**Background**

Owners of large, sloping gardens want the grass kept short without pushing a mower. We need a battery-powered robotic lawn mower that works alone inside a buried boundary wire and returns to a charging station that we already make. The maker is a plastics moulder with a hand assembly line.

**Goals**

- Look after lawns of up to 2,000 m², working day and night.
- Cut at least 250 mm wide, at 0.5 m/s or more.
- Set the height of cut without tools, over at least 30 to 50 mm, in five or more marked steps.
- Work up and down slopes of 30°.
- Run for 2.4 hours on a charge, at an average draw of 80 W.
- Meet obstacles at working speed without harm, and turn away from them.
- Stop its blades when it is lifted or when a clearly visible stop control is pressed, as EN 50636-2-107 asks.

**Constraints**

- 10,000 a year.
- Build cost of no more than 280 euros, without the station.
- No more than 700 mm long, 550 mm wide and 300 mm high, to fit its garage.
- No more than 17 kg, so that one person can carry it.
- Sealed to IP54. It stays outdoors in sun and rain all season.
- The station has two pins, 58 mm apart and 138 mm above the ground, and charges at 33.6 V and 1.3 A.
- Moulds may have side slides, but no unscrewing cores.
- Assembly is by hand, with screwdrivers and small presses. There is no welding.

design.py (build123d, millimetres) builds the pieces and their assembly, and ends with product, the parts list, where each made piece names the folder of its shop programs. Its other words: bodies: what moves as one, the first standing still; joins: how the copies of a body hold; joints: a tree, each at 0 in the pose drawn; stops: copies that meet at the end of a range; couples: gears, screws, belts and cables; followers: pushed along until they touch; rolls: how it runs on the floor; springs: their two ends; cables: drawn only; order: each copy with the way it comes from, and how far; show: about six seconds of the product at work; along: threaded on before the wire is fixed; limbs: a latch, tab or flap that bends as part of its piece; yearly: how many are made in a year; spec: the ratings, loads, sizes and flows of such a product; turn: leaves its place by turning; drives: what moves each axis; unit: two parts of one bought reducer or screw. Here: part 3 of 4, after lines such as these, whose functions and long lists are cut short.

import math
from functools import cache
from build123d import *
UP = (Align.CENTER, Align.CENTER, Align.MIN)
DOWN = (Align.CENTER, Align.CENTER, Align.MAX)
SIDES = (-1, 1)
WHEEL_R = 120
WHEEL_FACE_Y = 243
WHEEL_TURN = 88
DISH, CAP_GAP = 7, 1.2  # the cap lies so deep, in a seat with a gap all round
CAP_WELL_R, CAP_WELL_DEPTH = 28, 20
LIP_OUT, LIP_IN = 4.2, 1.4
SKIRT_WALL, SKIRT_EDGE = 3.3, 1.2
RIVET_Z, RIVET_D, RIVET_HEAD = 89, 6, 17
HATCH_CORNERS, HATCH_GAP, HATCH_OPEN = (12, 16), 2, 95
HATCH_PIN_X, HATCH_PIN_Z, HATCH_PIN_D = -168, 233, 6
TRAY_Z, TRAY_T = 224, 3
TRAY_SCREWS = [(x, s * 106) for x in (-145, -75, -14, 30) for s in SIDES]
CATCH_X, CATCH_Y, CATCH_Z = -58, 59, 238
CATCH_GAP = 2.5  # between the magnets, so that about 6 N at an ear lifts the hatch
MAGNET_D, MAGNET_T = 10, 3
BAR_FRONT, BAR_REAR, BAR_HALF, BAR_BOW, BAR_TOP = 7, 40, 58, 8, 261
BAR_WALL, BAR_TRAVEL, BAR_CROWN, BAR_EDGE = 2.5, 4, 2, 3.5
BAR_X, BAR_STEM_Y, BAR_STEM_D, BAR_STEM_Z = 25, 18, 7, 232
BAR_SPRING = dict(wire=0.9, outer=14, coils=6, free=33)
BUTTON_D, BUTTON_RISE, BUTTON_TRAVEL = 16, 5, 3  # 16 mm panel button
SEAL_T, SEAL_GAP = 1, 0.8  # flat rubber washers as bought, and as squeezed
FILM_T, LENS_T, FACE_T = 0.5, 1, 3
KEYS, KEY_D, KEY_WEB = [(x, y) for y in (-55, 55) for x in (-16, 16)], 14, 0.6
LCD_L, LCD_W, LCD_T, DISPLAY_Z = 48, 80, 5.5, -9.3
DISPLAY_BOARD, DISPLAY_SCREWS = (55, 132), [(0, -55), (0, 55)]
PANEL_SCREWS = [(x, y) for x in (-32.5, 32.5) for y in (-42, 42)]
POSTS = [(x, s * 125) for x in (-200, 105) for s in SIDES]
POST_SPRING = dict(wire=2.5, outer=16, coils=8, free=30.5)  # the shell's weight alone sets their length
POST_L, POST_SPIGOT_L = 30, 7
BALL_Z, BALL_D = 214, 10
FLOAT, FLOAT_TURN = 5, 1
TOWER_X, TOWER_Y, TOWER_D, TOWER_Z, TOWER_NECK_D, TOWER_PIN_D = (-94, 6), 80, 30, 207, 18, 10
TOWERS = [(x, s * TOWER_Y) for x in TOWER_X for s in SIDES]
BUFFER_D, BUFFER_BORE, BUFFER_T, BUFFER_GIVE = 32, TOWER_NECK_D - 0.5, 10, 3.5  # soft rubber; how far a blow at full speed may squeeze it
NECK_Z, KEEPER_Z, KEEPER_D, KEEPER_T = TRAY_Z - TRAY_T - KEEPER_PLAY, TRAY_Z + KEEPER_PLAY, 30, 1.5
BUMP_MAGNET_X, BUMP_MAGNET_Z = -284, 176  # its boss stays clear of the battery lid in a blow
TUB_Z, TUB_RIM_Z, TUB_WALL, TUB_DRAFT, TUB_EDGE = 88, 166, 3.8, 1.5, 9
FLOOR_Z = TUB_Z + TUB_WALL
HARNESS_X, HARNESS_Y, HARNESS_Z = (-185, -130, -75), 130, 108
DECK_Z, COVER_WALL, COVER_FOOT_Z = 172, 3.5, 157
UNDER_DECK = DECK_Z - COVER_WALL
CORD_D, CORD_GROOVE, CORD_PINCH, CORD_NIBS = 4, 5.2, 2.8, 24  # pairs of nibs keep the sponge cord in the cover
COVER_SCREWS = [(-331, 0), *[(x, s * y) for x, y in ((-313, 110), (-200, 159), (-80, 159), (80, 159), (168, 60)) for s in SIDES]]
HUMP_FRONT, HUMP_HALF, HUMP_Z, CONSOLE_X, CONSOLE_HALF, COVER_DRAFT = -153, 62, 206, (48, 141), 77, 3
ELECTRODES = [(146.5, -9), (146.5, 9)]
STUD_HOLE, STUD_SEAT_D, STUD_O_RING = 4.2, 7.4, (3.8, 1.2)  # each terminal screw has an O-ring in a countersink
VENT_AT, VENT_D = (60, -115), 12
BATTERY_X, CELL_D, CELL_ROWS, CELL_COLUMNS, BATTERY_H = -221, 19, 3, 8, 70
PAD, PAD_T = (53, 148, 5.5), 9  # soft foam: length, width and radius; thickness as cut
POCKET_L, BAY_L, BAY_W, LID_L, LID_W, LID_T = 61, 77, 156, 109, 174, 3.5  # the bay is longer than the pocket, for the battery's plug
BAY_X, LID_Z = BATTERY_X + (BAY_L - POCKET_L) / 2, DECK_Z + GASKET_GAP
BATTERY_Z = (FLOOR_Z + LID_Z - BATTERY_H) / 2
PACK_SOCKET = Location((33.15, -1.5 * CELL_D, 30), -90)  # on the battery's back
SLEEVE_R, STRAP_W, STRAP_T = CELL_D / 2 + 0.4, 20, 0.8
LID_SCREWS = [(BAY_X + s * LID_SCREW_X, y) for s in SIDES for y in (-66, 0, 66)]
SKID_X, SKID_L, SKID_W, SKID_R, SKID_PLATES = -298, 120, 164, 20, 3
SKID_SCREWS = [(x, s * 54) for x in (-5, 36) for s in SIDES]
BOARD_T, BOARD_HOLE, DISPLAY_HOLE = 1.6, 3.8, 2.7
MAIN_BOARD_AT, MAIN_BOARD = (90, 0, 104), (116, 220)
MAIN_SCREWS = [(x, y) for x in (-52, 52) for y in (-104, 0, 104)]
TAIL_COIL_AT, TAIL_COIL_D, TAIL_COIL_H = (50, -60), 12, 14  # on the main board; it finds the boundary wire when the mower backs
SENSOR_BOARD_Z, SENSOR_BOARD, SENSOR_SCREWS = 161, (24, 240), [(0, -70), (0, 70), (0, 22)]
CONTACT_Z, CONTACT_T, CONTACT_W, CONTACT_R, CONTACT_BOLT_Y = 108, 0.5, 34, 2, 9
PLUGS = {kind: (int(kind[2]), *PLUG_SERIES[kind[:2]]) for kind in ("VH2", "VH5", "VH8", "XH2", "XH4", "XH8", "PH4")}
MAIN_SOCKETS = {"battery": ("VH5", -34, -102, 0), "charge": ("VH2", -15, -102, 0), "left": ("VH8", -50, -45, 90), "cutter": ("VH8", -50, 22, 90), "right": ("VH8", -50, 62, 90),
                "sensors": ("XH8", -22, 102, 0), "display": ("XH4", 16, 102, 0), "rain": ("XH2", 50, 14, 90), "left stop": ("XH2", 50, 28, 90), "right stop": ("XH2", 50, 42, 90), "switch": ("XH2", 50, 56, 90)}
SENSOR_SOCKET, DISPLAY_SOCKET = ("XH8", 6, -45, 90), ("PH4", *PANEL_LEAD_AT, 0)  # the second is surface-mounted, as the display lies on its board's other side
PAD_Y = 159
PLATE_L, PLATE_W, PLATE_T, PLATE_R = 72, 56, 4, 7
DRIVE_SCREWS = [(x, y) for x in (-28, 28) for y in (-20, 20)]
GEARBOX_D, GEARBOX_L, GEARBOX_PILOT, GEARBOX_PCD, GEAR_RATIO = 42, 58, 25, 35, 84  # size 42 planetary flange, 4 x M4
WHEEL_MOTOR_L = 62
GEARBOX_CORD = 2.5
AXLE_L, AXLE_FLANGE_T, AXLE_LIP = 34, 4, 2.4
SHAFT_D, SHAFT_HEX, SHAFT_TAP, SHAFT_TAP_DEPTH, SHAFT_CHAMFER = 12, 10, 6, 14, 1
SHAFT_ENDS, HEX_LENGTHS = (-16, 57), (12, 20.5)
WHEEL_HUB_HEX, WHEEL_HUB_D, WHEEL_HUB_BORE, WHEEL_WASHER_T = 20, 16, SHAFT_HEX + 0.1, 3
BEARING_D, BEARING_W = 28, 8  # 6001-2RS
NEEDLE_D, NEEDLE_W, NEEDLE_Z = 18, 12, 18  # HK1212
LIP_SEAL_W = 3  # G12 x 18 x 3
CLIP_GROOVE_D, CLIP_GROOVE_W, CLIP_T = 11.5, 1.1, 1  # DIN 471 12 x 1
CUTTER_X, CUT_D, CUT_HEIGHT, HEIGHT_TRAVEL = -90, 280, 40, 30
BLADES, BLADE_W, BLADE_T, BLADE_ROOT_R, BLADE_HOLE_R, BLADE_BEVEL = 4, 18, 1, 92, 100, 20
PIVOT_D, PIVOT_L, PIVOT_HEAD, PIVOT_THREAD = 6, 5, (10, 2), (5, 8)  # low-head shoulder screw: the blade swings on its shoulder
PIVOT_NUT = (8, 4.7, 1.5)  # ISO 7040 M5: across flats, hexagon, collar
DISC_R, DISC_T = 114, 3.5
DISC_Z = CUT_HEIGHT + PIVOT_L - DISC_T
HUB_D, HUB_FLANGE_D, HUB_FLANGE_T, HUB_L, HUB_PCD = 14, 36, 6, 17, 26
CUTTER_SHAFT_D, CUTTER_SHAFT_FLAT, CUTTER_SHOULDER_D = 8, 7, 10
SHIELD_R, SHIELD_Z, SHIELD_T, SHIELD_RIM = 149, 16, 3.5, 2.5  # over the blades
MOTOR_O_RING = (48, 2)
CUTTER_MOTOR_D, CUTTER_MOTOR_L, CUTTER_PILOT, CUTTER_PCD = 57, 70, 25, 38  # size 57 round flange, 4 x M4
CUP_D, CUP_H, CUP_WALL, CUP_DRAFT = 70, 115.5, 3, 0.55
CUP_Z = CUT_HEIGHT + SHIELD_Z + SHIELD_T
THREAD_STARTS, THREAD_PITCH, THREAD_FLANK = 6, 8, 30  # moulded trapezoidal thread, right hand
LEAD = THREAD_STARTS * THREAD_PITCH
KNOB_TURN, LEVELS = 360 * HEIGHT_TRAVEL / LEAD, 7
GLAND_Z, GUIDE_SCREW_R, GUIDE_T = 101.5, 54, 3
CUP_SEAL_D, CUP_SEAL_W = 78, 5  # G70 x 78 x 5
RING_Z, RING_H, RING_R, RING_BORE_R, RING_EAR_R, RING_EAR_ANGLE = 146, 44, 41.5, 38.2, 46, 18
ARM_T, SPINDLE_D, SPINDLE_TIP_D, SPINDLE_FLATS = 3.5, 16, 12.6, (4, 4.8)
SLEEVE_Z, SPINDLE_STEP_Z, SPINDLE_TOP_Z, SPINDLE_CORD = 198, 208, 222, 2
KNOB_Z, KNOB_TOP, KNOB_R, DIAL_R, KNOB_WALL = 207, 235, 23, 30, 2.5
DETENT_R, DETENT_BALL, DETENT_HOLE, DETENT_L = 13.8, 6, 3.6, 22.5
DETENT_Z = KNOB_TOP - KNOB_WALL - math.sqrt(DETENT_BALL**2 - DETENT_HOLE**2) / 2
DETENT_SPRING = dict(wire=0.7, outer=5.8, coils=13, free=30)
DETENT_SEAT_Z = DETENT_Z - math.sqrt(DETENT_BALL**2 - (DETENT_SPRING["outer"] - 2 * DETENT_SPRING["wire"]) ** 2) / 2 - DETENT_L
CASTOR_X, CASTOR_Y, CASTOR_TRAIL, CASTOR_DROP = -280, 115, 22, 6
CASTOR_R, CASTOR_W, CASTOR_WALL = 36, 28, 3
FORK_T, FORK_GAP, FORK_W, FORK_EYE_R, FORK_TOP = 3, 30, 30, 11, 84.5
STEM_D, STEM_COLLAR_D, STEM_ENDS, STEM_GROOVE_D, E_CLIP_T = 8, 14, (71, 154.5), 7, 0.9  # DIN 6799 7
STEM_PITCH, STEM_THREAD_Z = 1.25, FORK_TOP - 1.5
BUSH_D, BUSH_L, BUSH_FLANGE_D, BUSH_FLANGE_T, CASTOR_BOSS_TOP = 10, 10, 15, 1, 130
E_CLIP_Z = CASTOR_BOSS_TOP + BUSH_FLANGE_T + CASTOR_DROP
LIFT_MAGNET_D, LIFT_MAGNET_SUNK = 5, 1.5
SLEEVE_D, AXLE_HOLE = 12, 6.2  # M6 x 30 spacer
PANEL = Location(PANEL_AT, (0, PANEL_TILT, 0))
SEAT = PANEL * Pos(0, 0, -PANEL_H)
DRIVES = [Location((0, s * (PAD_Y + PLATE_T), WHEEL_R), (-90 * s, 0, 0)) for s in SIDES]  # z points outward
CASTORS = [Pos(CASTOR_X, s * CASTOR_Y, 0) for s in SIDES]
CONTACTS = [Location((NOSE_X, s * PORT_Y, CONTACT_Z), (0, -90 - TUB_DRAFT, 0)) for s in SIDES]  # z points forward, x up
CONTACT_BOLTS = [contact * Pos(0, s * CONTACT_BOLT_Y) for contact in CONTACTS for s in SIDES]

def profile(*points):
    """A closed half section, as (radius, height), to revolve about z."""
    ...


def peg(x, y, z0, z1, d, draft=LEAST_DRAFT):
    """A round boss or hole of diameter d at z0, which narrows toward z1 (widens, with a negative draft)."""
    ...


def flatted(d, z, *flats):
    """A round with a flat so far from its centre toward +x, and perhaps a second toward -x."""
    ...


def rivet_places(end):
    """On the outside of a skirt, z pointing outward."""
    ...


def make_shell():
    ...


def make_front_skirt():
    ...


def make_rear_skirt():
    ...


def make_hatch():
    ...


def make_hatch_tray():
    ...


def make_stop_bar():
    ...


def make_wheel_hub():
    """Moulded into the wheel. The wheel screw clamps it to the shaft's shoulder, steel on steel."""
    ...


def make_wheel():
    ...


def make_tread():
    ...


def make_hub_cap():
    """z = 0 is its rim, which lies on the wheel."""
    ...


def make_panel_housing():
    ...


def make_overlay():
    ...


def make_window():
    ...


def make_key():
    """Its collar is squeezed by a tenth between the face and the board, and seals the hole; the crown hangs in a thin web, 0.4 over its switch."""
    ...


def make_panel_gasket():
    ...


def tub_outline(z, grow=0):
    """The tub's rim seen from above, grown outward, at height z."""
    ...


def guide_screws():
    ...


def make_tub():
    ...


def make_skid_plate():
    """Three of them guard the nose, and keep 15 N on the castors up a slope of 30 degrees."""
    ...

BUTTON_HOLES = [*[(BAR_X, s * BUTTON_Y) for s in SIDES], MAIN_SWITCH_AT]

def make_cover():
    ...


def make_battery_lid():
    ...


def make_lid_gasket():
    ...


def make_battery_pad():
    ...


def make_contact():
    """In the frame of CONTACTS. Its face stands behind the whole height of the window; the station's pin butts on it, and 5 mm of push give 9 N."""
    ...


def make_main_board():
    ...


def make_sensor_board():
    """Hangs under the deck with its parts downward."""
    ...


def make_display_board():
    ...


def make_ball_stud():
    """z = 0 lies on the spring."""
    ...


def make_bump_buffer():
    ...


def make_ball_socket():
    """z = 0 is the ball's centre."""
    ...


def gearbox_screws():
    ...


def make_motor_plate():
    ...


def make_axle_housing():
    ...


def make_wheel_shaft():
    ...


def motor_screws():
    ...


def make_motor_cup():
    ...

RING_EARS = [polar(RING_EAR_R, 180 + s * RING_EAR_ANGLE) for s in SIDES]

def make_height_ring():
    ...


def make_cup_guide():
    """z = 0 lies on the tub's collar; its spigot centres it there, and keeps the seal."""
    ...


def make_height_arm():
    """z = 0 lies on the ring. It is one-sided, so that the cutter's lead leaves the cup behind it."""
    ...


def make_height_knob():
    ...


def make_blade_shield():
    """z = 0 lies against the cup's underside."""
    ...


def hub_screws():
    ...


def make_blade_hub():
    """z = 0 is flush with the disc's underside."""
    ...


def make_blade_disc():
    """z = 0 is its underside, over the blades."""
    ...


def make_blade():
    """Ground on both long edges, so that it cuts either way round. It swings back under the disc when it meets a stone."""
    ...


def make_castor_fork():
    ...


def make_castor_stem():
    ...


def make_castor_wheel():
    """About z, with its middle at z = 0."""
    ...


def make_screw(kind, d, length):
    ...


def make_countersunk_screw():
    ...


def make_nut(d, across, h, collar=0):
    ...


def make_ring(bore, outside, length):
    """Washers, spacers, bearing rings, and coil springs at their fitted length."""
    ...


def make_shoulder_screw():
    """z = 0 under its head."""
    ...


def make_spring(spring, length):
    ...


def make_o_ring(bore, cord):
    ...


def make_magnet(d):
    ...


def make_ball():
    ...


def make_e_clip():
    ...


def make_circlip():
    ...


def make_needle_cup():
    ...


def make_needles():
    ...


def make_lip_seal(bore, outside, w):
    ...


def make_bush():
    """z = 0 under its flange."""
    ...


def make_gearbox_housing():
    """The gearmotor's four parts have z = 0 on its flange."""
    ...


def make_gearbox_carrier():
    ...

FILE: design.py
def make_wheel_stator():
    r, front, rear = GEARBOX_D / 2, -GEARBOX_L, -GEARBOX_L - WHEEL_MOTOR_L
    with BuildPart() as stator:
        revolve(profile((4.05, front), (r, front), (r, rear + 1.5), (r - 1.5, rear), (0, rear), (0, rear + 3), (4.05, rear + 3), (4.05, rear + 10), (11.4, rear + 10), (11.4, front - 7), (4.05, front - 7)))
    return stator.part


def make_wheel_rotor():
    front, rear = -GEARBOX_L, -GEARBOX_L - WHEEL_MOTOR_L
    with BuildPart() as rotor:
        revolve(profile((0, front + 13), (4, front + 13), (4, front - 7.1), (11, front - 7.1), (11, rear + 10.1), (4, rear + 10.1), (4, rear + 3.5), (0, rear + 3.5)))
    return rotor.part


def make_cutter_stator():
    """z = 0 on its flange, with the shaft downward."""
    r, top, bore = CUTTER_MOTOR_D / 2, CUTTER_MOTOR_L, CUTTER_SHOULDER_D / 2 + 0.03
    with BuildPart() as stator:
        revolve(profile((bore, -2), (CUTTER_PILOT / 2, -2), (CUTTER_PILOT / 2, 0), (r, 0), (r, top - 2), (r - 2, top), (0, top), (0, top - 4), (bore, top - 4), (bore, top - 12), (14.4, top - 12), (14.4, 9), (bore, 9)))
        add([peg(x, y, 0, 8, 4, 0) for x, y in motor_screws()], mode=Mode.SUBTRACT)
    return stator.part


CUTTER_SHAFT_END = DISC_Z + 0.5 - CUP_Z - CUP_WALL


def make_cutter_rotor():
    r, top, flat = CUTTER_SHOULDER_D / 2, CUTTER_MOTOR_L, CUTTER_SHAFT_END - 0.5 + HUB_L
    with BuildPart() as rotor:
        revolve(profile((0, flat), (r, flat), (r, 9.1), (14, 9.1), (14, top - 12.1), (r, top - 12.1), (r, top - 4.5), (0, top - 4.5)))
        extrude(flatted(CUTTER_SHAFT_D, CUTTER_SHAFT_END, CUTTER_SHAFT_FLAT - CUTTER_SHAFT_D / 2), flat - CUTTER_SHAFT_END)
        add(peg(0, 0, CUTTER_SHAFT_END, CUTTER_SHAFT_END + 12, 4, 0), mode=Mode.SUBTRACT)
    return rotor.part


def make_battery():
    """24 cells of size 18650 stand in a shrink sleeve, which carries their socket."""
    with BuildPart() as pack:
        with BuildSketch():
            with GridLocations(CELL_D, CELL_D, CELL_ROWS, CELL_COLUMNS):
                Circle(SLEEVE_R)
            Rectangle(CELL_D * CELL_ROWS - 7, CELL_D * CELL_COLUMNS - 7)
        extrude(amount=BATTERY_H)
    return pack.part


def make_battery_strap():
    """The pull strap leaves the sleeve at the back, and lies folded under the lid's pad."""
    back, top = CELL_D + SLEEVE_R, BATTERY_H
    with BuildPart() as strap:
        with BuildSketch(Plane.XZ):
            Polygon((back, top / 3), (back + STRAP_T, top / 3), (back + STRAP_T, top + STRAP_T), (-back, top + STRAP_T), (-back, top), (back, top), align=None)
        extrude(amount=STRAP_W / 2, both=True)
    return strap.part


def make_sealing_cord():
    path = tub_outline(0, -TUB_WALL / 2).outer_wire()
    with BuildPart() as cord:
        with BuildSketch(Plane(path @ 0, z_dir=path % 0)):
            Circle(CORD_D / 2)
        sweep(path=path)
    return cord.part


def make_button_body():
    """16 mm panel button; z = 0 on the panel."""
    r = BUTTON_D / 2
    with BuildPart() as body:
        revolve(profile((0, -26), (r - 1, -26), (r - 1, -15), (r, -15), (r, 0), (r + 1, 0), (r + 1, 1.2), (r + 0.2, 2), (6.1, 2), (6.1, -0.6 - BUTTON_TRAVEL), (0, -0.6 - BUTTON_TRAVEL)))
        with Locations(*[(x, 0, -26) for x in (-4, 0, 4)]):
            Box(0.5, 2.8, 7, align=DOWN)
    return body.part


def make_button_plunger():
    with BuildPart() as plunger:
        add(peg(0, 0, -0.5, BUTTON_RISE, 12, 0))
        fillet(plunger.edges().sort_by(Axis.Z)[-1], 0.25)
    return plunger.part


def make_ring_terminal():
    with BuildPart() as terminal:
        with BuildSketch():
            Circle(4)
            Rectangle(7.5, 2.8, align=(Align.MIN, Align.CENTER))
            Circle(2.15, mode=Mode.SUBTRACT)
        extrude(amount=0.75)
        with BuildSketch(Plane.YZ.offset(7)):
            with Locations((0, 1.65)):
                Circle(2.15)
                Circle(0.9, mode=Mode.SUBTRACT)
        extrude(amount=10)
    return terminal.part


RIVET_GRIP = LIP_OUT + SKIRT_WALL - LIP_IN + 0.2


def make_push_rivet():
    r = RIVET_D / 2
    with BuildPart() as rivet:
        with BuildSketch(Plane.XZ):
            with BuildLine():
                TangentArc((0, 1.6), (RIVET_HEAD / 2, 0.6), tangent=(1, 0))
                Polyline((RIVET_HEAD / 2, 0.6), (RIVET_HEAD / 2, 0.05), (r, 0.05), (r, -RIVET_GRIP), (r + 0.55, -RIVET_GRIP - 0.2), (r - 0.6, -RIVET_GRIP - 3.5), (0, -RIVET_GRIP - 3.5), (0, 1.6))
            make_face()
        revolve(axis=Axis.Z)
        with Locations((0, 0, -1.5)):
            Box(2, 2 * RIVET_D, RIVET_HEAD, align=DOWN, mode=Mode.SUBTRACT)
    return rivet.part


def make_vent():
    r, grip = VENT_D / 2, COVER_WALL + SEAL_GAP + 0.05
    with BuildPart() as vent:
        revolve(profile((0, 5), (r + 1.5, 5), (r + 2.5, 4), (r + 2.5, 0), (r, 0), (r, -grip), (r + 0.55, -grip), (r - 0.5, -grip - 3), (r - 1.2, -grip - 3), (r - 1.2, 3), (0, 3)))
    return vent.part


def make_lcd():
    with BuildPart() as lcd:
        Box(LCD_L, LCD_W, LCD_T, align=UP)
    return lcd.part


def make_tail_coil():
    with BuildPart() as coil:
        Cylinder(TAIL_COIL_D / 2, TAIL_COIL_H, align=UP)
    return coil.part


def socket_length(kind):
    ways, pitch = PLUGS[kind][:2]
    return (ways - 1) * pitch + 4.9


def make_socket(kind):
    width, height = PLUGS[kind][2:4]
    with BuildPart() as socket:
        Box(socket_length(kind), width, height, align=UP)
        with Locations((0, 0, 2)):
            Box(socket_length(kind) - 1.6, width - 1.6, height, align=UP, mode=Mode.SUBTRACT)
        with Locations((0, width / 2, 2)):  # the key's slot
            Box(1.6, 2, height, align=UP, mode=Mode.SUBTRACT)
    return socket.part


def make_plug(kind):
    ways, pitch, width, _, top = PLUGS[kind]
    with BuildPart() as plug:
        with Locations((0, 0, 2)):
            Box(socket_length(kind) - 1.56, width - 1.56, top - 2, align=UP)
        with Locations((0, width / 2 - 0.8, 2)):
            Box(1.4, 1.6, top - 2, align=UP)
        with Locations((0, 0, top)), GridLocations(pitch, 1, ways, 1):
            Box(pitch - 0.8, pitch - 0.4, 3, align=DOWN, mode=Mode.SUBTRACT)
    return plug.part


# ---------------------------------------------------------------- Assembly

FLIP = Rot(180, 0, 0)
SHAFTS = [drive * Rot(0, 0, WHEEL_TURN) for drive in DRIVES]
WHEELS = [shaft * Pos(0, 0, WHEEL_FACE_Y - PAD_Y - PLATE_T) for shaft in SHAFTS]
GEARMOTORS = [drive * Pos(0, 0, -PLATE_T) for drive in DRIVES]
AXLES = [castor * Location((CASTOR_TRAIL, 0, CASTOR_R), (90, 0, 0)) for castor in CASTORS]  # z points to the left
CUP = Pos(CUTTER_X, 0, CUP_Z)
DISC = Pos(CUTTER_X, 0, DISC_Z)
BLADE_PLACES = [Pos(CUTTER_X, 0, CUT_HEIGHT) * Rot(0, 0, 360 * k / BLADES) for k in range(BLADES)]
PIVOTS = [place * Pos(BLADE_HOLE_R, 0) for place in BLADE_PLACES]
ARM = Pos(CUTTER_X, 0, RING_Z + RING_H)
*STOP_BUTTONS, MAIN_SWITCH = [Pos(x, y, HUMP_Z + SEAL_GAP) for x, y in BUTTON_HOLES]
BATTERY, SKIDS = Pos(BATTERY_X, 0, BATTERY_Z), [Pos(SKID_X, 0, TUB_Z - (k + 1) * PLATE_T) for k in range(SKID_PLATES)]
MAIN, SENSORS, DISPLAY = Pos(*MAIN_BOARD_AT), Pos(CASTOR_X, 0, SENSOR_BOARD_Z) * FLIP, PANEL * Pos(0, 0, DISPLAY_Z - BOARD_T)
SOCKETS = {name: (kind, MAIN * Location((x, y, BOARD_T), turn)) for name, (kind, x, y, turn) in MAIN_SOCKETS.items()}
SOCKETS["sensor board"] = SENSOR_SOCKET[0], SENSORS * Location((*SENSOR_SOCKET[1:3], BOARD_T), SENSOR_SOCKET[3])
SOCKETS["display board"] = DISPLAY_SOCKET[0], DISPLAY * Location((*DISPLAY_SOCKET[1:3], 0), DISPLAY_SOCKET[3]) * FLIP
STUDS = [*[(bolt, CONTACT_T, TUB_WALL) for bolt in CONTACT_BOLTS], *[(Location((x, y, DECK_Z), 180), 0, COVER_WALL) for x, y in ELECTRODES]]  # place on the wall, what lies under the head, wall
BEHIND = [place * Pos(0, 0, -wall) * FLIP for place, under, wall in STUDS]
WIRED, PLAIN = (1, 2, 4, 5), (0, 3)  # a wired stud clamps its ring terminal between two nuts
WASHER_T, NUT_T, TERMINAL_T = 0.8, 3.2, 0.75
BAR_SPRING_Z = BAR_STEM_Z + TRAY_T
BAR_SPRING_L = BAR_TOP - BAR_WALL - BAR_SPRING_Z


def sockets(kind):
    return [place for its, place in SOCKETS.values() if its == kind]


if __name__ == "__main__":
    wheel, tread, cap, key, blade, contact = make_wheel(), make_tread(), make_hub_cap(), make_key(), make_blade(), make_contact()
    rivet, bush, circlip, magnet, pad, terminal = make_push_rivet(), make_bush(), make_circlip(), make_magnet(MAGNET_D), make_battery_pad(), make_ring_terminal()
    screw_22x6, screw_35x9, screw_35x13, screw_35x16 = (make_screw("TAPPING", *size) for size in ((2.2, 6.5), (3.5, 9.5), (3.5, 13), (3.5, 16)))
    screw_42x13, screw_42x16, screw_42x19, screw_42x25 = (make_screw("TAPPING", 4.2, length) for length in (13, 16, 19, 25))
    screw_m4x10, screw_m4x12, screw_m6x16 = (make_screw("ISO7380", *size) for size in ((4, 10), (4, 12), (6, 16)))
    assembly = Compound(children=[
        Location() * make_tub(),  # Tub-1
        Location() * make_cover(),  # Cover-1
        Pos(0, 0, (TUB_RIM_Z + UNDER_DECK) / 2) * make_sealing_cord(),  # Sealing cord-1
        *[Pos(x, y, DECK_Z) * screw_42x16 for x, y in COVER_SCREWS],  # Cover screw
        Pos(*VENT_AT, DECK_Z + SEAL_GAP) * make_vent(),  # Vent-1
        Pos(*VENT_AT, DECK_Z) * make_ring(VENT_D, VENT_D + 5, SEAL_T),  # Vent seal-1
        *[place * make_skid_plate() for place in SKIDS],  # Skid plate
        *[SKIDS[-1] * Pos(x, y) * FLIP * screw_42x25 for x, y in SKID_SCREWS],  # Skid screw
        *[place * Pos(0, 0, -0.5) * make_o_ring(*STUD_O_RING) for place, under, wall in STUDS],  # Terminal O-ring
        *[place * contact for place in CONTACTS],  # Charging contact
        *[STUDS[k][0] * Pos(0, 0, STUDS[k][1]) * make_screw("ISO7045", 4, 16) for k in WIRED],  # Terminal screw
        *[STUDS[k][0] * Pos(0, 0, STUDS[k][1]) * make_screw("ISO7045", 4, 12) for k in PLAIN],  # Contact screw
        *[place * make_ring(4.3, 9, WASHER_T) for place in BEHIND],  # Terminal washer
        *[BEHIND[k] * Pos(0, 0, WASHER_T) * make_nut(4, 7, NUT_T) for k in WIRED],  # Terminal nut
        *[BEHIND[k] * Pos(0, 0, WASHER_T + NUT_T) * terminal for k in WIRED],  # Ring terminal
        *[place * Pos(0, 0, WASHER_T + (NUT_T + TERMINAL_T) * (k in WIRED)) * make_nut(4, 7, NUT_T, 1.8) for k, place in enumerate(BEHIND)],  # Terminal lock nut
        # Battery
        BATTERY * make_battery(),  # Battery-1
        BATTERY * make_battery_strap(),  # Battery strap-1
        BATTERY * PACK_SOCKET * make_socket("VH5"),  # Battery socket-1
        BATTERY * PACK_SOCKET * make_plug("VH5"),  # Battery plug-1
        *[Pos(BATTERY_X, 0, z) * pad for z in (FLOOR_Z, LID_Z - PAD_T)],  # Battery pad
        Pos(BAY_X, 0, DECK_Z) * make_lid_gasket(),  # Lid gasket-1
        Pos(BAY_X, 0, LID_Z) * make_battery_lid(),  # Battery lid-1
        *[Pos(x, y, LID_Z + LID_T) * screw_35x16 for x, y in LID_SCREWS],  # Lid screw
        # Boards and plugs
        MAIN * make_main_board(),  # Main board-1
        *[MAIN * Pos(x, y, BOARD_T) * screw_35x9 for x, y in MAIN_SCREWS],  # Main board screw
        MAIN * Pos(*TAIL_COIL_AT, BOARD_T) * make_tail_coil(),  # Tail coil-1
        SENSORS * make_sensor_board(),  # Sensor board-1

        *[SENSORS * Pos(x, -y, BOARD_T) * screw_35x9 for x, y in SENSOR_SCREWS],  # Sensor board screw
        *[place * make_socket("VH2") for place in sockets("VH2")],  # Socket VH2
        *[place * make_plug("VH2") for place in sockets("VH2")],  # Plug VH2
        *[place * make_socket("VH5") for place in sockets("VH5")],  # Socket VH5
        *[place * make_plug("VH5") for place in sockets("VH5")],  # Plug VH5
        *[place * make_socket("VH8") for place in sockets("VH8")],  # Socket VH8
        *[place * make_plug("VH8") for place in sockets("VH8")],  # Plug VH8
        *[place * make_socket("XH2") for place in sockets("XH2")],  # Socket XH2
        *[place * make_plug("XH2") for place in sockets("XH2")],  # Plug XH2
        *[place * make_socket("XH4") for place in sockets("XH4")],  # Socket XH4
        *[place * make_plug("XH4") for place in sockets("XH4")],  # Plug XH4
        *[place * make_socket("XH8") for place in sockets("XH8")],  # Socket XH8
        *[place * make_plug("XH8") for place in sockets("XH8")],  # Plug XH8
        *[place * make_socket("PH4") for place in sockets("PH4")],  # Socket PH4
        *[place * make_plug("PH4") for place in sockets("PH4")],  # Plug PH4
        # Control panel
        PANEL * make_panel_housing(),  # Panel housing-1
        SEAT * make_panel_gasket(),  # Panel gasket-1
        *[SEAT * Pos(x, y, -COVER_WALL) * FLIP * screw_35x16 for x, y in PANEL_SCREWS],  # Panel screw
        PANEL * Pos(0, 0, -FILM_T) * make_overlay(),  # Overlay-1
        PANEL * Pos(0, 0, -FILM_T - LENS_T) * make_window(),  # Window-1
        PANEL * Pos(*KEYS[0]) * key,  # Home key-1
        PANEL * Pos(*KEYS[1]) * key,  # Start key-1
        *[PANEL * Pos(x, y) * key for x, y in KEYS[2:]],  # Arrow key
        DISPLAY * make_display_board(),  # Display board-1
        PANEL * Pos(0, 0, DISPLAY_Z) * make_lcd(),  # Display-1
        *[DISPLAY * Pos(x, y) * FLIP * screw_22x6 for x, y in DISPLAY_SCREWS],  # Display screw
        *[place * make_button_body() for place in STOP_BUTTONS],  # Stop button
        *[place * make_button_plunger() for place in STOP_BUTTONS],  # Stop button plunger
        MAIN_SWITCH * make_button_body(),  # Main switch-1
        MAIN_SWITCH * make_button_plunger(),  # Main switch plunger-1
        *[Pos(x, y, HUMP_Z) * make_ring(BUTTON_D, BUTTON_D + 2, SEAL_T) for x, y in BUTTON_HOLES],  # Button seal
        *[Pos(x, y, HUMP_Z - COVER_WALL - 3) * make_nut(BUTTON_D, 18, 3) for x, y in BUTTON_HOLES],  # Button nut
        # Drives, left then right
        *[place * make_gearbox_housing() for place in GEARMOTORS],  # Gearbox housing
        *[place * Rot(0, 0, WHEEL_TURN) * make_gearbox_carrier() for place in GEARMOTORS],  # Gearbox carrier
        *[place * make_wheel_stator() for place in GEARMOTORS],  # Wheel motor stator
        *[place * make_wheel_rotor() for place in GEARMOTORS],  # Wheel motor rotor
        *[place * Pos(0, 0, -0.65 * GEARBOX_CORD) * make_o_ring(GEARBOX_D - 0.5, GEARBOX_CORD) for place in GEARMOTORS],  # Gearbox O-ring
        *[place * make_motor_plate() for place in DRIVES],  # Motor plate
        *[place * Pos(x, y, -0.1) * make_countersunk_screw() for place in DRIVES for x, y in gearbox_screws()],  # Gearbox screw
        *[place * make_axle_housing() for place in DRIVES],  # Axle housing
        *[place * Pos(x, y, AXLE_FLANGE_T) * screw_42x19 for place in DRIVES for x, y in DRIVE_SCREWS],  # Drive screw
        *[place * make_ring(17.3, BEARING_D, BEARING_W) for place in DRIVES],  # Bearing 2RS outer ring
        *[place * make_ring(SHAFT_D, 17.1, BEARING_W) for place in DRIVES],  # Bearing 2RS inner ring
        *[place * Pos(0, 0, NEEDLE_Z) * make_needle_cup() for place in DRIVES],  # Needle cup
        *[place * Pos(0, 0, NEEDLE_Z) * make_needles() for place in DRIVES],  # Needles
        *[place * Pos(0, 0, AXLE_L - 0.6 - LIP_SEAL_W) * make_lip_seal(SHAFT_D, NEEDLE_D, LIP_SEAL_W) for place in DRIVES],  # Lip seal
        *[place * make_wheel_shaft() for place in SHAFTS],  # Wheel shaft
        *[place * Pos(0, 0, z) * circlip for place in SHAFTS for z in (-CLIP_T, BEARING_W)],  # Circlip
        *[place * make_wheel_hub() for place in WHEELS],  # Wheel hub
        *[place * wheel for place in WHEELS],  # Wheel
        *[place * tread for place in WHEELS],  # Tread
        *[place * Pos(0, 0, -CAP_WELL_DEPTH) * make_ring(6.4, 17, WHEEL_WASHER_T) for place in WHEELS],  # Wheel washer
        *[place * Pos(0, 0, WHEEL_WASHER_T - CAP_WELL_DEPTH) * screw_m6x16 for place in WHEELS],  # Wheel screw
        *[place * Pos(0, 0, -DISH) * cap for place in WHEELS],  # Hub cap
        # Height setting
        Pos(CUTTER_X, 0, FLOOR_Z + CUP_SEAL_W) * FLIP * make_lip_seal(CUP_D, CUP_SEAL_D, CUP_SEAL_W),  # Cup seal-1
        Pos(CUTTER_X, 0, GLAND_Z) * make_cup_guide(),  # Cup guide-1
        *[Pos(CUTTER_X + x, y, GLAND_Z + GUIDE_T) * screw_35x13 for x, y in guide_screws()],  # Guide screw
        CUP * make_motor_cup(),  # Motor cup-1
        Pos(CUTTER_X, 0, RING_Z) * make_height_ring(),  # Height ring-1
        ARM * make_height_arm(),  # Height arm-1
        *[ARM * Pos(x, y, ARM_T) * screw_35x13 for x, y in RING_EARS],  # Arm screw
        Pos(CUTTER_X, 0, SLEEVE_Z + 0.65 * SPINDLE_CORD) * make_o_ring(SPINDLE_D - 0.5, SPINDLE_CORD),  # Spindle O-ring-1
        Pos(CUTTER_X, 0, KNOB_Z) * make_height_knob(),  # Height knob-1
        Pos(CUTTER_X, 0, SPINDLE_TOP_Z + KNOB_WALL) * screw_35x13,  # Knob screw-1
        Pos(CUTTER_X + DETENT_R, 0, DETENT_SEAT_Z) * make_spring(DETENT_SPRING, DETENT_L),  # Detent spring-1
        Pos(CUTTER_X + DETENT_R, 0, DETENT_Z) * make_ball(),  # Detent ball-1
        # Cutter
        CUP * Pos(0, 0, CUP_WALL - 0.39 * MOTOR_O_RING[1]) * make_o_ring(*MOTOR_O_RING),  # Motor O-ring-1
        CUP * Pos(0, 0, CUP_WALL) * make_cutter_stator(),  # Cutter motor stator-1
        CUP * Pos(0, 0, CUP_WALL) * make_cutter_rotor(),  # Cutter motor rotor-1
        CUP * make_blade_shield(),  # Blade shield-1
        *[CUP * Pos(x, y, -SHIELD_T) * FLIP * screw_m4x12 for x, y in motor_screws()],  # Motor screw
        DISC * make_blade_hub(),  # Blade hub-1
        DISC * make_blade_disc(),  # Blade disc-1
        *[DISC * Pos(x, y) * FLIP * screw_m4x10 for x, y in hub_screws()],  # Disc screw
        DISC * FLIP * make_ring(4.3, 12, 1),  # Hub washer-1
        DISC * Pos(0, 0, -1) * FLIP * screw_m4x12,  # Hub screw-1
        *[place * blade for place in BLADE_PLACES],  # Blade
        *[place * FLIP * make_shoulder_screw() for place in PIVOTS],  # Blade screw
        *[place * Pos(0, 0, PIVOT_L) * make_nut(PIVOT_THREAD[0], *PIVOT_NUT) for place in PIVOTS],  # Blade nut
        # Castors, left then right
        *[place * Pos(0, 0, CASTOR_BOSS_TOP) * bush for place in CASTORS],  # Upper bush
        *[place * Pos(0, 0, TUB_Z) * FLIP * bush for place in CASTORS],  # Lower bush
        *[place * make_castor_stem() for place in CASTORS],  # Castor stem
        *[place * Pos(0, 0, E_CLIP_Z) * make_e_clip() for place in CASTORS],  # E-clip
        *[place * Pos(0, 0, STEM_ENDS[1] - LIFT_MAGNET_SUNK) * make_magnet(LIFT_MAGNET_D) for place in CASTORS],  # Lift magnet
        *[place * make_castor_fork() for place in CASTORS],  # Castor fork
        *[place * Pos(0, 0, FORK_TOP - FORK_T) * FLIP * make_nut(STEM_D, 13, 6.8, 2.4) for place in CASTORS],  # Stem nut
        *[place * make_castor_wheel() for place in AXLES],  # Castor wheel
        *[place * Pos(0, 0, -FORK_GAP / 2) * make_ring(6.4, SLEEVE_D, FORK_GAP) for place in AXLES],  # Axle sleeve
        *[place * Pos(0, 0, FORK_GAP / 2 + FORK_T) * make_screw("ISO4762", 6, 45) for place in AXLES],  # Axle bolt
        *[place * Pos(0, 0, -FORK_GAP / 2 - FORK_T) * FLIP * make_nut(6, 10, 5.2, 1.8) for place in AXLES],  # Axle nut
        # Shell
        *[Pos(x, y, DECK_Z) * make_spring(POST_SPRING, POST_L) for x, y in POSTS],  # Post spring
        *[Pos(x, y, DECK_Z + POST_L) * make_ball_stud() for x, y in POSTS],  # Ball stud
        *[Pos(x, y, BALL_Z) * make_ball_socket() for x, y in POSTS],  # Ball socket
        *[Pos(x, y, TOWER_Z) * make_bump_buffer() for x, y in TOWERS],  # Bump buffer
        *[Pos(x, y, KEEPER_Z) * make_ring(5.3, KEEPER_D, KEEPER_T) for x, y in TOWERS],  # Tower washer
        *[Pos(x, y, KEEPER_Z + KEEPER_T) * screw_42x13 for x, y in TOWERS],  # Tower screw
        Location() * make_shell(),  # Shell-1
        Pos(BUMP_MAGNET_X, 0, BUMP_MAGNET_Z) * magnet,  # Bump magnet-1
        Location() * make_front_skirt(),  # Front skirt-1
        Location() * make_rear_skirt(),  # Rear skirt-1
        *[place * rivet for place in rivet_places(0) + rivet_places(180)],  # Push rivet
        Location() * make_hatch(),  # Hatch-1
        *[Pos(CATCH_X, s * CATCH_Y, CATCH_Z) * magnet for s in SIDES],  # Hatch magnet
        Location() * make_hatch_tray(),  # Hatch tray-1
        *[Pos(CATCH_X, s * CATCH_Y, CATCH_Z - CATCH_GAP - MAGNET_T) * magnet for s in SIDES],  # Tray magnet
        *[Pos(x, y, TRAY_Z - TRAY_T) * FLIP * screw_35x13 for x, y in TRAY_SCREWS],  # Tray screw
        Location() * make_stop_bar(),  # Stop bar-1
        *[Pos(BAR_X, s * BAR_STEM_Y, BAR_SPRING_Z) * make_spring(BAR_SPRING, BAR_SPRING_L) for s in SIDES],  # Bar spring
        *[Pos(BAR_X, s * BAR_STEM_Y, BAR_STEM_Z) * FLIP * make_ring(3.7, 11, WASHER_T) for s in SIDES],  # Bar washer
        *[Pos(BAR_X, s * BAR_STEM_Y, BAR_STEM_Z - WASHER_T) * FLIP * screw_35x13 for s in SIDES],  # Bar screw
    ])


# ---------------------------------------------------------------- Product

ABOVE, BELOW, AHEAD, ASTERN = [0, 0, 1], [0, 0, -1], [-1, 0, 0], [1, 0, 0]
HANDS = (("left", 1, -1), ("right", 2, 1))  # name, number of its copies, side
KEY_NAMES = ["Home key-1", "Start key-1", "Arrow key-1", "Arrow key-2"]
COVER_LEADS = ["sensors", "display", "rain", "left stop", "right stop", "switch"]
GLOSS, SATIN, MATT = "#111113 plastic", "#1d1d20 plastic", "#2a2a2c plastic"
GEARMOTOR = "brushless planetary gearbox motor 42 mm, 24 V 40 W, three stages 84:1, 15 N m, Hall sensors, output with a hexagon socket of 10"
CUTTER_MOTOR = "brushless motor 57 mm, 24 V 70 W, 3000 rpm, sealed ball bearings, Hall sensors, shaft 10 stepped to 8 with a flat and M4"
PUSH_BUTTON, POWER_BUTTON = "panel push button 16 mm, momentary, normally closed, raised, IP65, 3 A, with leads", "panel push button 16 mm, latching, raised, IP65, 3 A 36 V, with leads"
PACK = "lithium-ion battery pack 8S3P 28.8 V 9.0 Ah, with protection board, thermistor, 10 A slow fuse, pull strap and VH5 socket"
NEEDLE_BEARING = "drawn cup needle bearing HK1212, 12 x 18 x 12"


def xyz(vector):
    return [round(v, 4) for v in vector]


def spot(place, x=0, y=0, z=0):
    return xyz((place * Pos(x, y, z)).position)


def facing(place, way=1):
    return xyz(Plane(place).z_dir * way)


def copies(name, count, batch=1):
    """Names of the first (or second, ...) count copies."""
    return [f"{name}-{k + 1}" for k in range((batch - 1) * count, batch * count)]


def each(n, *names):
    return [f"{name}-{n}" for name in names]


def made(folder, material, finish, **more):
    return {"folder": folder, "material": material, "finish": finish, **more}


def bought(name, material, finish, grams, **more):
    return {"bought": name, "material": material, "finish": finish, "grams": grams, **more}


def thread(d, pitch, z0, z1, places=((0, 0),), male=False):
    return [{"male": male, "d": d, "pitch": pitch, "from": xyz((x, y, z0)), "to": xyz((x, y, z1))} for x, y in places]


def put(names, way=None, travel=30, **more):
    return {"put": [names] if isinstance(names, str) else names, **({"from": way, "travel": travel} if way else {}), **more}


def group(name, *steps):
    return {"group": name, "steps": list(steps)}


def joint(name, kind, on, moves, at, axis, **more):
    return {"name": name, "type": kind, "on": on, "moves": moves, "at": list(at), "axis": list(axis), **more}


def connector(name, part):
    kind = SOCKETS[name][0]
    return f"{part} {kind}-{[other for other in SOCKETS if SOCKETS[other][0] == kind].index(name) + 1}"


def terminal_steps(studs):
    """Screws from outside, then washers, nuts, ring terminals and lock nuts from inside."""
    inward = facing(BEHIND[studs[0]])
    of = lambda name, kind=range(len(STUDS)): [f"{name}-{kind.index(k) + 1}" for k in studs if k in kind]
    stack = (of("Terminal washer"), of("Terminal nut", WIRED), of("Ring terminal", WIRED), of("Terminal lock nut"))
    return [put(of("Terminal screw", WIRED) + of("Contact screw", PLAIN), facing(BEHIND[studs[0]], -1), 18), *[put(names, inward, 14) for names in stack]]


def drive_steps(hand, n, s):
    out, back = [0, s, 0], [0, -s, 0]
    return [
        group(f"{hand} gearmotor", put(each(n, "Gearbox housing", "Gearbox carrier", "Wheel motor stator", "Wheel motor rotor")), put(f"Gearbox O-ring-{n}", out, 10), put(f"Motor plate-{n}", out, 10), put(copies("Gearbox screw", 4, n), out, 15)),
        put(f"@{hand} gearmotor", out, 140),
        group(f"{hand} shaft", put(f"Wheel shaft-{n}"), put(f"Circlip-{2 * n}", back, 30), put(each(n, "Bearing 2RS inner ring", "Bearing 2RS outer ring"), back, 30), put(f"Circlip-{2 * n - 1}", back, 30)),
        group(f"{hand} axle", put(f"Axle housing-{n}"), put(each(n, "Needle cup", "Needles"), out, 20), put(f"Lip seal-{n}", out, 10), put(f"@{hand} shaft", back, 65)),
        put(f"@{hand} axle", out, 30), put(copies("Drive screw", 4, n), out, 25)]


def castor_steps(hand, n, s):
    return [
        group(f"{hand} castor wheel", put(f"Castor wheel-{n}"), put(f"Axle sleeve-{n}", [0, 1, 0], 35)),
        group(f"{hand} castor", put(f"Castor stem-{n}"), put(f"Lift magnet-{n}", ABOVE, 8), put(f"Castor fork-{n}", BELOW, 20), put(f"Stem nut-{n}", BELOW, 15), put(f"@{hand} castor wheel", BELOW, 60),
              put(f"Axle bolt-{n}", [0, -1, 0], 50), put(f"Axle nut-{n}", [0, 1, 0], 12)),
        put(f"@{hand} castor", BELOW, 70), put(f"E-clip-{n}", AHEAD, 12)]


def wheel_steps(hand, n, s):
    """The wheel is injection-moulded onto its hub, and the tread onto the wheel."""
    out = [0, s, 0]
    return [group(f"{hand} wheel", put(f"Wheel hub-{n}"), put(f"Wheel-{n}", out, 45), put(f"Tread-{n}", out, 50)),
            put(f"@{hand} wheel", out, 40), put(f"Wheel washer-{n}", out, 25), put(f"Wheel screw-{n}", out, 40), put(f"Hub cap-{n}", out, 30)]


def plug_end(name, way=0, leaving=False):
    """Where a lead enters a plug, at one of its ways counted from the middle."""
    kind, place = SOCKETS.get(name, ("VH5", BATTERY * PACK_SOCKET))
    return [spot(place, way * PLUGS[kind][1], 0, PLUGS[kind][4] - 1), facing(place, 1 if leaving else -1)]


def terminal_end(stud):
    place = BEHIND[stud]
    return [spot(place, 16, 0, WASHER_T + NUT_T + 1.65), xyz(Plane(place).x_dir)]


def tag_end(button, s, leaving=False):
    return [spot(button, 4 * s, 0, -33), BELOW if leaving else ABOVE]


def along_wall(s, out, lift):
    """Between the harness posts, then over the gearmotor."""
    y, z = s * (HARNESS_Y + out), HARNESS_Z + lift
    return [[[HARNESS_X[0], y, z], ASTERN], [[HARNESS_X[-1], y, z], ASTERN], [[0, y, WHEEL_R + GEARBOX_D / 2 + 6 + lift], ASTERN]]


def service_loop(reach, z):
    """Out to the left and back over the main board."""
    x = MAIN_BOARD_AT[0]
    return [[[x - reach / 3, -reach / 2, z], [0.3, -1, 0]], [[x + 8, -reach, z], ASTERN], [[x + reach / 2, -reach / 3, z], [0, 1, 0]]]


def cable(d, colour, *points):
    return {"d": d, "finish": f"{colour} rubber", "through": [p if len(p) == 3 else ["chassis", *p] for p in points]}


product = {
    "name": "Robotic lawn mower E-1600",
    "yearly": 10000,
    "pieces": {
        "Shell": made("shell", "ASA", GLOSS),
        "Front skirt": made("front_skirt", "PP", SATIN),
        "Rear skirt": made("rear_skirt", "PP", SATIN),
        "Hatch": made("hatch", "ASA", GLOSS),
        "Hatch tray": made("hatch_tray", "ASA", SATIN),
        "Stop bar": made("stop_bar", "ASA", "#d8281e plastic"),
        "Panel housing": made("panel_housing", "ASA", GLOSS),
        "Overlay": made("overlay", "PC", "#333436 plastic"),
        "Window": made("window", "PC", "clear"),
        "Home key": made("key", "silicone", "#5d5a70 plastic"),
        "Start key": made("key", "silicone", "#3f9a5c plastic"),
        "Arrow key": made("key", "silicone", "#2b86c0 plastic"),
        "Panel gasket": made("panel_gasket", "foam", "black foam"),
        "Wheel hub": made("wheel_hub", "sintered steel", "grey steel"),
        "Wheel": made("wheel", "PA6-GF30", SATIN),
        "Tread": made("tread", "TPE", SATIN),
        "Hub cap": made("hub_cap", "PP", SATIN),
        "Tub": made("tub", "PP-GF30", MATT),
        "Cover": made("cover", "ABS", MATT),
        "Battery lid": made("battery_lid", "ABS", MATT),
        "Lid gasket": made("lid_gasket", "foam", "black foam"),
        "Battery pad": made("battery_pad", "foam", "dark grey foam"),
        "Charging contact": made("contact", "phosphor bronze", "nickel"),
        "Main board": made("main_board", "FR4", "green"),
        "Sensor board": made("sensor_board", "FR4", "green"),
        "Display board": made("display_board", "FR4", "green"),
        "Motor plate": made("motor_plate", "galvanised steel DX51D", "zinc steel"),
        "Skid plate": made("skid_plate", "galvanised steel DX51D", "zinc steel"),
        "Axle housing": made("axle_housing", "PBT-GF30", MATT),
        "Wheel shaft": made("wheel_shaft", "case-hardening steel 16MnCr5", "bright steel", threads=thread(SHAFT_TAP, 1, SHAFT_ENDS[1], SHAFT_ENDS[1] - SHAFT_TAP_DEPTH)),
        "Motor cup": made("motor_cup", "PBT-GF30", MATT),
        "Height ring": made("height_ring", "acetal (POM)", "#e4e2da plastic"),
        "Cup guide": made("cup_guide", "PP-GF30", MATT),
        "Height arm": made("height_arm", "PA6-GF30", MATT),
        "Height knob": made("height_knob", "ABS", "#d8281e plastic"),
        "Blade shield": made("blade_shield", "PP-GF30", MATT),
        "Blade hub": made("blade_hub", "aluminium 6061-T6", "aluminium", threads=thread(4, 0.7, DISC_T, DISC_T + HUB_FLANGE_T, hub_screws())),
        "Blade disc": made("blade_disc", "PA6-GF30", MATT),
        "Blade": made("blade", "stainless steel 420", "stainless steel"),
        "Castor fork": made("castor_fork", "galvanised steel DX51D", "zinc steel"),
        "Castor stem": made("castor_stem", "stainless steel 304", "stainless steel", threads=thread(STEM_D, STEM_PITCH, STEM_ENDS[0], STEM_THREAD_Z, male=True)),
        "Castor wheel": made("castor_wheel", "PA6-GF30", SATIN),
        "Ball stud": made("ball_stud", "acetal (POM)", "#e4e2da plastic"),
        "Ball socket": made("ball_socket", "rubber EPDM", "black rubber"),
        "Bump buffer": made("bump_buffer", "rubber EPDM", "black rubber"),
        "Post spring": made("post_spring", "stainless steel 304", "stainless steel"),
        "Bar spring": made("bar_spring", "stainless steel 304", "stainless steel"),
        "Detent spring": made("detent_spring", "stainless steel 304", "stainless steel"),
        "Gearbox housing": bought(GEARMOTOR, "steel", "blackened steel", 240, threads=thread(4, 0.7, 0, -9, gearbox_screws())),
        "Gearbox carrier": bought(GEARMOTOR, "steel", "bright steel", 280),
        "Wheel motor stator": bought(GEARMOTOR, "steel and copper", "black paint", 350),
        "Wheel motor rotor": bought(GEARMOTOR, "steel", "bright steel", 130),
        "Cutter motor stator": bought(CUTTER_MOTOR, "steel and copper", "black paint", 720, threads=thread(4, 0.7, 0, 8, motor_screws())),
        "Cutter motor rotor": bought(CUTTER_MOTOR, "steel", "bright steel", 230, threads=thread(4, 0.7, CUTTER_SHAFT_END, CUTTER_SHAFT_END + 12)),
        "Battery": bought(PACK, "cells in a PVC sleeve", "#2a62b8 plastic", 1300),
        "Battery socket": bought(PACK, "PA66", "white plastic", 1.25),
        "Battery strap": bought(PACK, "polyester webbing", "black fabric", 1.5),
        "Display": bought("graphic LCD module 128 x 64, 3.3 V, I2C, with backlight, 80 x 48", "glass", "#a4ad9c paint", 35),
        "Tail coil": bought("radial ferrite-core coil 10 mH, 12 x 14", "ferrite and copper", "black plastic", 5),
        **{name: bought(unit, "stainless steel 304", "stainless steel", 13.7, threads=thread(BUTTON_D, 1, 0, -15, male=True)) for name, unit in (("Stop button", PUSH_BUTTON), ("Main switch", POWER_BUTTON))},
        **{f"{name} plunger": bought(unit, "stainless steel 304", "stainless steel", 2.3) for name, unit in (("Stop button", PUSH_BUTTON), ("Main switch", POWER_BUTTON))},
        "Button nut": bought("nut M16 x 1 for a panel button", "nickel brass", "nickel", 2.4, threads=thread(BUTTON_D, 1, 0, 3)),
        "Battery plug": bought("keyed crimp plug VH5, pitch 3.96, 10 A a contact", "PA66", "white plastic", 1.25),
        **{f"Socket {kind}": bought(f"keyed board socket {kind}, pitch {size[1]}", "PA66", "white plastic", 0.25 * size[0]) for kind, size in PLUGS.items()},
        **{f"Plug {kind}": bought(f"keyed crimp plug {kind}, pitch {size[1]}, {10 if size[1] > 3 else 2} A a contact", "PA66", "white plastic", 0.25 * size[0]) for kind, size in PLUGS.items()},
        "Ring terminal": bought("insulated ring lug for a 4 mm stud and 1 mm2 wire", "copper, tinned", "tin", 0.64),
        "Needle cup": bought(NEEDLE_BEARING, "case-hardened sheet steel", "bright steel", 5.5),
        "Needles": bought(NEEDLE_BEARING, "bearing steel 100Cr6 needles in a steel cage", "bright steel", 4.5),
        "Lip seal": bought("shaft sealing ring G 12 x 18 x 3", "rubber NBR", "black rubber", 0.9),
        "Cup seal": bought("shaft sealing ring G 70 x 78 x 5, without a spring", "rubber NBR", "black rubber", 5),
        "Blade screw": bought("low-head shoulder screw 6 x 5, M5 x 8, head 10 x 2, stainless", "stainless steel 304", "stainless steel", 3.4,
                              threads=thread(PIVOT_THREAD[0], 0.8, -PIVOT_L, -PIVOT_L - PIVOT_THREAD[1], male=True)),
        "Circlip": bought("shaft circlip DIN 471 12 x 1, groove 11.5 x 1.1", "spring steel", "blackened spring steel", 0.5),
        **{name: bought("flanged plain bush 8 x 10 x 10, flange 15, plastic", "filled pa6 with solid lubricant", "dark grey plastic", 0.55) for name in ("Upper bush", "Lower bush")},
        "Axle sleeve": bought("stainless round spacer M6 x 30, plain, outside 12", "stainless steel 303", "stainless steel", 19),
        "Wheel washer": bought("thick washer DIN 7349 M6, 17 x 3, zinc steel", "mild steel", "zinc steel", 4.6),
        "Tower washer": bought("large or penny washer M5, 30 x 1.5, zinc steel", "mild steel", "zinc steel", 8),
        "Hub washer": bought("large or penny washer ISO7093 M4, 12 x 1, zinc steel", "mild steel", "zinc steel", 0.8),
        "Bar washer": bought("large or penny washer ISO7093 M3.5, 11 x 0.8, zinc steel", "mild steel", "zinc steel", 0.5),
        "Button seal": bought("flat sealing washer 16 x 18 x 1, EPDM", "rubber EPDM", "black rubber", 0.06),
        "Vent seal": bought("flat sealing washer 12 x 17 x 1, EPDM", "rubber EPDM", "black rubber", 0.13),
        "Sealing cord": bought("closed-cell silicone sponge sealing cord 4 mm, endless", "foam", "white foam", 6),
        "Vent": bought("snap-in membrane vent 12 mm, IP67", "PA6", "black plastic", 1.4),
        "Push rivet": bought("nylon push rivet 6 mm, head 17", "PA6", SATIN, 0.5),
        **{name: {"bought": size} for size, names in {
            "TAPPING 2.2x6.5": ["Display screw"], "TAPPING 3.5x9.5": ["Main board screw", "Sensor board screw"], "TAPPING 3.5x16": ["Panel screw", "Lid screw"],
            "TAPPING 3.5x13": ["Guide screw", "Arm screw", "Knob screw", "Tray screw", "Bar screw"],
            "TAPPING 4.2x13": ["Tower screw"], "TAPPING 4.2x16": ["Cover screw"], "TAPPING 4.2x19": ["Drive screw"], "TAPPING 4.2x25": ["Skid screw"],
            "ISO7380 M6x16": ["Wheel screw"], "ISO10642 M4x10": ["Gearbox screw"],
            "ISO4032 M4": ["Terminal nut"], "ISO10511 M4": ["Terminal lock nut"], "ISO7040 M6": ["Axle nut"], "ISO7040 M8": ["Stem nut"], "ISO7089 M4": ["Terminal washer"], "DIN6799 7": ["E-clip"],
            "BEARING 6001": ["Bearing 2RS inner ring", "Bearing 2RS outer ring"], "BALL 6": ["Detent ball"],
            "ORING 41.5x2.5": ["Gearbox O-ring"], "ORING 15.5x2": ["Spindle O-ring"], "ORING 48x2": ["Motor O-ring"], "ORING 3.8x1.2": ["Terminal O-ring"],
            "MAGNET 10x3": ["Bump magnet", "Hatch magnet", "Tray magnet"], "MAGNET 5x3": ["Lift magnet"]}.items() for name in names},
        **{name: {"bought": size, "material": "stainless steel 304", "finish": "stainless steel"} for size, names in {
            "ISO7040 M5": ["Blade nut"], "ISO7380 M4x10": ["Disc screw"], "ISO7380 M4x12": ["Motor screw", "Hub screw"], "ISO7045 M4x12": ["Contact screw"], "ISO7045 M4x16": ["Terminal screw"],
            "ISO4762 M6x45": ["Axle bolt"]}.items() for name in names},
    },
    "bodies": {
        "chassis": ["Tub-1"],
        **{f"{hand} wheel": [*each(n, "Wheel", "Wheel hub", "Tread", "Hub cap", "Wheel washer", "Wheel screw", "Wheel shaft", "Bearing 2RS inner ring", "Gearbox carrier"), *copies("Circlip", 2, n)] for hand, n, s in HANDS},
        **{f"{hand} rotor": [f"Wheel motor rotor-{n}"] for hand, n, s in HANDS},
        **{f"{hand} castor": each(n, "Castor stem", "E-clip", "Lift magnet", "Castor fork", "Stem nut", "Axle sleeve", "Axle bolt", "Axle nut") for hand, n, s in HANDS},
        **{f"{hand} castor wheel": [f"Castor wheel-{n}"] for hand, n, s in HANDS},
        "cup": [*each(1, "Motor cup", "Cutter motor stator", "Blade shield"), "Motor O-ring-1", *copies("Motor screw", 4)],
        "disc": [*each(1, "Cutter motor rotor", "Blade hub", "Blade disc", "Hub washer", "Hub screw"), *copies("Disc screw", 4), *copies("Blade screw", BLADES), *copies("Blade nut", BLADES)],
        **{f"blade {k + 1}": [name] for k, name in enumerate(copies("Blade", BLADES))},
        "knob": [*each(1, "Height ring", "Height arm", "Height knob", "Knob screw"), *copies("Arm screw", 2)],
        "ball": ["Detent ball-1"],
        "shell": [*each(1, "Shell", "Front skirt", "Rear skirt", "Hatch tray", "Bump magnet"), *copies("Push rivet", 10), *copies("Tray screw", len(TRAY_SCREWS)), *copies("Tray magnet", 2), *copies("Ball socket", 4), *copies("Ball stud", 4), *copies("Bar spring", 2)],
        "hatch": ["Hatch-1", *copies("Hatch magnet", 2)],
        "bar": ["Stop bar-1", *copies("Bar washer", 2), *copies("Bar screw", 2)],
        **{f"{hand} plunger": [f"Stop button plunger-{n}"] for hand, n, s in HANDS},
        "switch plunger": ["Main switch plunger-1"],
    },
    "joins": [
        ["Vent-1", "Cover-1", "snap"], ["Bump magnet-1", "Shell-1", "glue"],
        *[[name, "Panel housing-1", "glue"] for name in ("Overlay-1", "Window-1")], ["Overlay-1", "Window-1", "glue"],
        ["Battery pad-1", "Battery-1", "glue"], ["Battery strap-1", "Battery-1", "glue"], ["Battery pad-2", "Battery lid-1", "glue"], ["Lid gasket-1", "Cover-1", "glue"],  # self-adhesive
        *[[f"Circlip-{k + 1}", f"Wheel shaft-{k // 2 + 1}", "snap"] for k in range(4)],
        ["Display-1", "Display board-1", "solder"], ["Tail coil-1", "Main board-1", "solder"],
        *[[connector(name, "Socket"), {"sensor board": "Sensor board-1", "display board": "Display board-1"}.get(name, "Main board-1"), "solder"] for name in SOCKETS],
        *[[connector(name, "Plug"), connector(name, "Socket"), "press"] for name in SOCKETS], ["Battery plug-1", "Battery socket-1", "press"],
        ["Cup seal-1", "Tub-1", "press"], ["Sealing cord-1", "Cover-1", "press"], *[[name, "Cover-1", "press"] for name in copies("Bump buffer", len(TOWERS))],
        # Thread-locking compound, on the screws that turn or shake
        *[[name, other, "glue"] for names, other in ((["Hub screw-1"], "Cutter motor rotor-1"), (copies("Disc screw", 4), "Blade hub-1"), (copies("Motor screw", 4), "Cutter motor stator-1")) for name in names],
        *[[name, f"{other}-{n}", "glue"] for n in (1, 2) for names, other in ((each(n, "Wheel screw"), "Wheel shaft"), (copies("Gearbox screw", 4, n), "Gearbox housing")) for name in names],
        *[[f"{a}-{n}", b if "-" in b else f"{b}-{n}", how] for n in (1, 2) for a, b, how in (
            ("Wheel", "Wheel hub", "overmould"), ("Tread", "Wheel", "overmould"), ("Hub cap", "Wheel", "snap"), ("Bearing 2RS inner ring", "Wheel shaft", "press"), ("Bearing 2RS outer ring", "Axle housing", "press"),
            ("Needle cup", "Axle housing", "press"), ("Lip seal", "Axle housing", "press"), ("Upper bush", "Tub-1", "press"), ("Lower bush", "Tub-1", "press"),
            ("Lift magnet", "Castor stem", "glue"), ("Hatch magnet", "Hatch-1", "glue"), ("Tray magnet", "Hatch tray-1", "glue"))],
        *[[name, other, "snap"] for k, name in enumerate(copies("Push rivet", 10)) for other in ("Shell-1", "Front skirt-1" if k < 6 else "Rear skirt-1")],
        *[[name, "Shell-1", "press"] for name in copies("Ball socket", 4)],
        *[[*each(n, "Ball stud", "Ball socket"), "snap"] for n in (1, 2, 3, 4)],
    ],
    "joints": [
        *[joint(f"{hand} drive", "hinge", "chassis", f"{hand} wheel", spot(DRIVES[n - 1]), (0, -1, 0)) for hand, n, s in HANDS],
        *[joint(f"{hand} motor", "hinge", "chassis", f"{hand} rotor", spot(GEARMOTORS[n - 1], z=-GEARBOX_L), (0, -1, 0)) for hand, n, s in HANDS],
        *[joint(f"{hand} swivel", "turn-slide", "chassis", f"{hand} castor", spot(CASTORS[n - 1], z=TUB_Z), ABOVE, range={"slide": [-CASTOR_DROP, 0]}, holds_by="load", lifted=True) for hand, n, s in HANDS],
        *[joint(f"{hand} roller", "hinge", f"{hand} castor", f"{hand} castor wheel", spot(AXLES[n - 1]), (0, -1, 0)) for hand, n, s in HANDS],
        joint("knob", "hinge", "chassis", "knob", (CUTTER_X, 0, KNOB_Z), ABOVE, range=[-KNOB_TURN / 2, KNOB_TURN / 2], after={"hatch": HATCH_OPEN}, holds_by=["Detent ball-1", "Height knob-1"]),
        joint("height", "slide", "chassis", "cup", (CUTTER_X, 0, GLAND_Z), ABOVE, range=[-HEIGHT_TRAVEL / 2, HEIGHT_TRAVEL / 2]),
        joint("cutter", "hinge", "cup", "disc", spot(CUP), ABOVE),
        *[joint(f"blade {k + 1}", "hinge", "disc", f"blade {k + 1}", spot(place), ABOVE, holds_by="load") for k, place in enumerate(PIVOTS)],  # their speed holds them out
        joint("detent", "slide", "chassis", "ball", (CUTTER_X + DETENT_R, 0, DETENT_Z), ABOVE, range=[-1.2, 0]),
        # The shell slides and turns until its tray meets the buffers, which then take up the blow
        joint("bump", "turn-slide", "chassis", "shell", (TOWER_X[0], 0, TOWER_Z + BUFFER_T / 2), ASTERN, about=ABOVE, range={"slide": [-FLOAT, FLOAT], "turn": [-FLOAT_TURN, FLOAT_TURN]}),
        joint("hatch", "hinge", "shell", "hatch", (HATCH_PIN_X, 0, HATCH_PIN_Z), (0, -1, 0), range=[0, HATCH_OPEN], holds_by="hand"),  # magnets hold it shut, its weight holds it open
        joint("stop bar", "slide", "shell", "bar", (BAR_X, 0, TRAY_Z), BELOW, range=[0, BAR_TRAVEL]),  # pressed at one end it also rocks by 3 degrees
        *[joint(f"{hand} stop button", "slide", "chassis", f"{hand} plunger", spot(STOP_BUTTONS[n - 1]), BELOW, range=[0, BUTTON_TRAVEL]) for hand, n, s in HANDS],
        joint("main switch", "slide", "chassis", "switch plunger", spot(MAIN_SWITCH), BELOW, range=[0, BUTTON_TRAVEL], after={"hatch": HATCH_OPEN}, holds_by=["Main switch plunger-1", "Main switch-1"]),
    ],
    "stops": [
        {"joint": "hatch", "at": 0, "between": ["Hatch-1", "Hatch tray-1"]}, {"joint": "hatch", "at": HATCH_OPEN, "between": ["Hatch-1", "Hatch tray-1"]},
        {"joint": "stop bar", "at": 0, "between": ["Bar washer-1", "Hatch tray-1"]}, {"joint": "stop bar", "at": BAR_TRAVEL, "between": ["Stop bar-1", "Hatch tray-1"]},
        {"joint": "knob", "at": -KNOB_TURN / 2, "between": ["Motor cup-1", "Height arm-1"]}, {"joint": "knob", "at": KNOB_TURN / 2, "between": ["Motor cup-1", "Cup guide-1"]},
        *[{"joint": f"bump.{way}", "at": at, "between": ["Hatch tray-1", f"Bump buffer-{n}"]} for way, at, n in (("slide", -FLOAT, 1), ("slide", FLOAT, 2), ("turn", FLOAT_TURN, 3), ("turn", -FLOAT_TURN, 4))],
        *[{"joint": f"{hand} swivel.slide", "at": at, "between": each(n, *pair)} for hand, n, s in HANDS for at, pair in ((0, ("Castor stem", "Lower bush")), (-CASTOR_DROP, ("E-clip", "Upper bush")))],
    ],

    "couples": [
        *[{"follows": f"{hand} motor", "drive": f"{hand} drive", "ratio": GEAR_RATIO, "between": each(n, "Wheel motor rotor", "Gearbox carrier"), "unit": True} for hand, n, s in HANDS],
        {"follows": "height", "drive": "knob", "ratio": -LEAD / 360, "starts": THREAD_STARTS, "between": ["Motor cup-1", "Height ring-1"]},
    ],
    "followers": [{"joint": "detent", "between": ["Detent ball-1", "Height knob-1"], "toward": 1},
                  *[{"joint": f"{hand} stop button", "between": [f"Stop button plunger-{n}", "Stop bar-1"], "toward": -1} for hand, n, s in HANDS]],
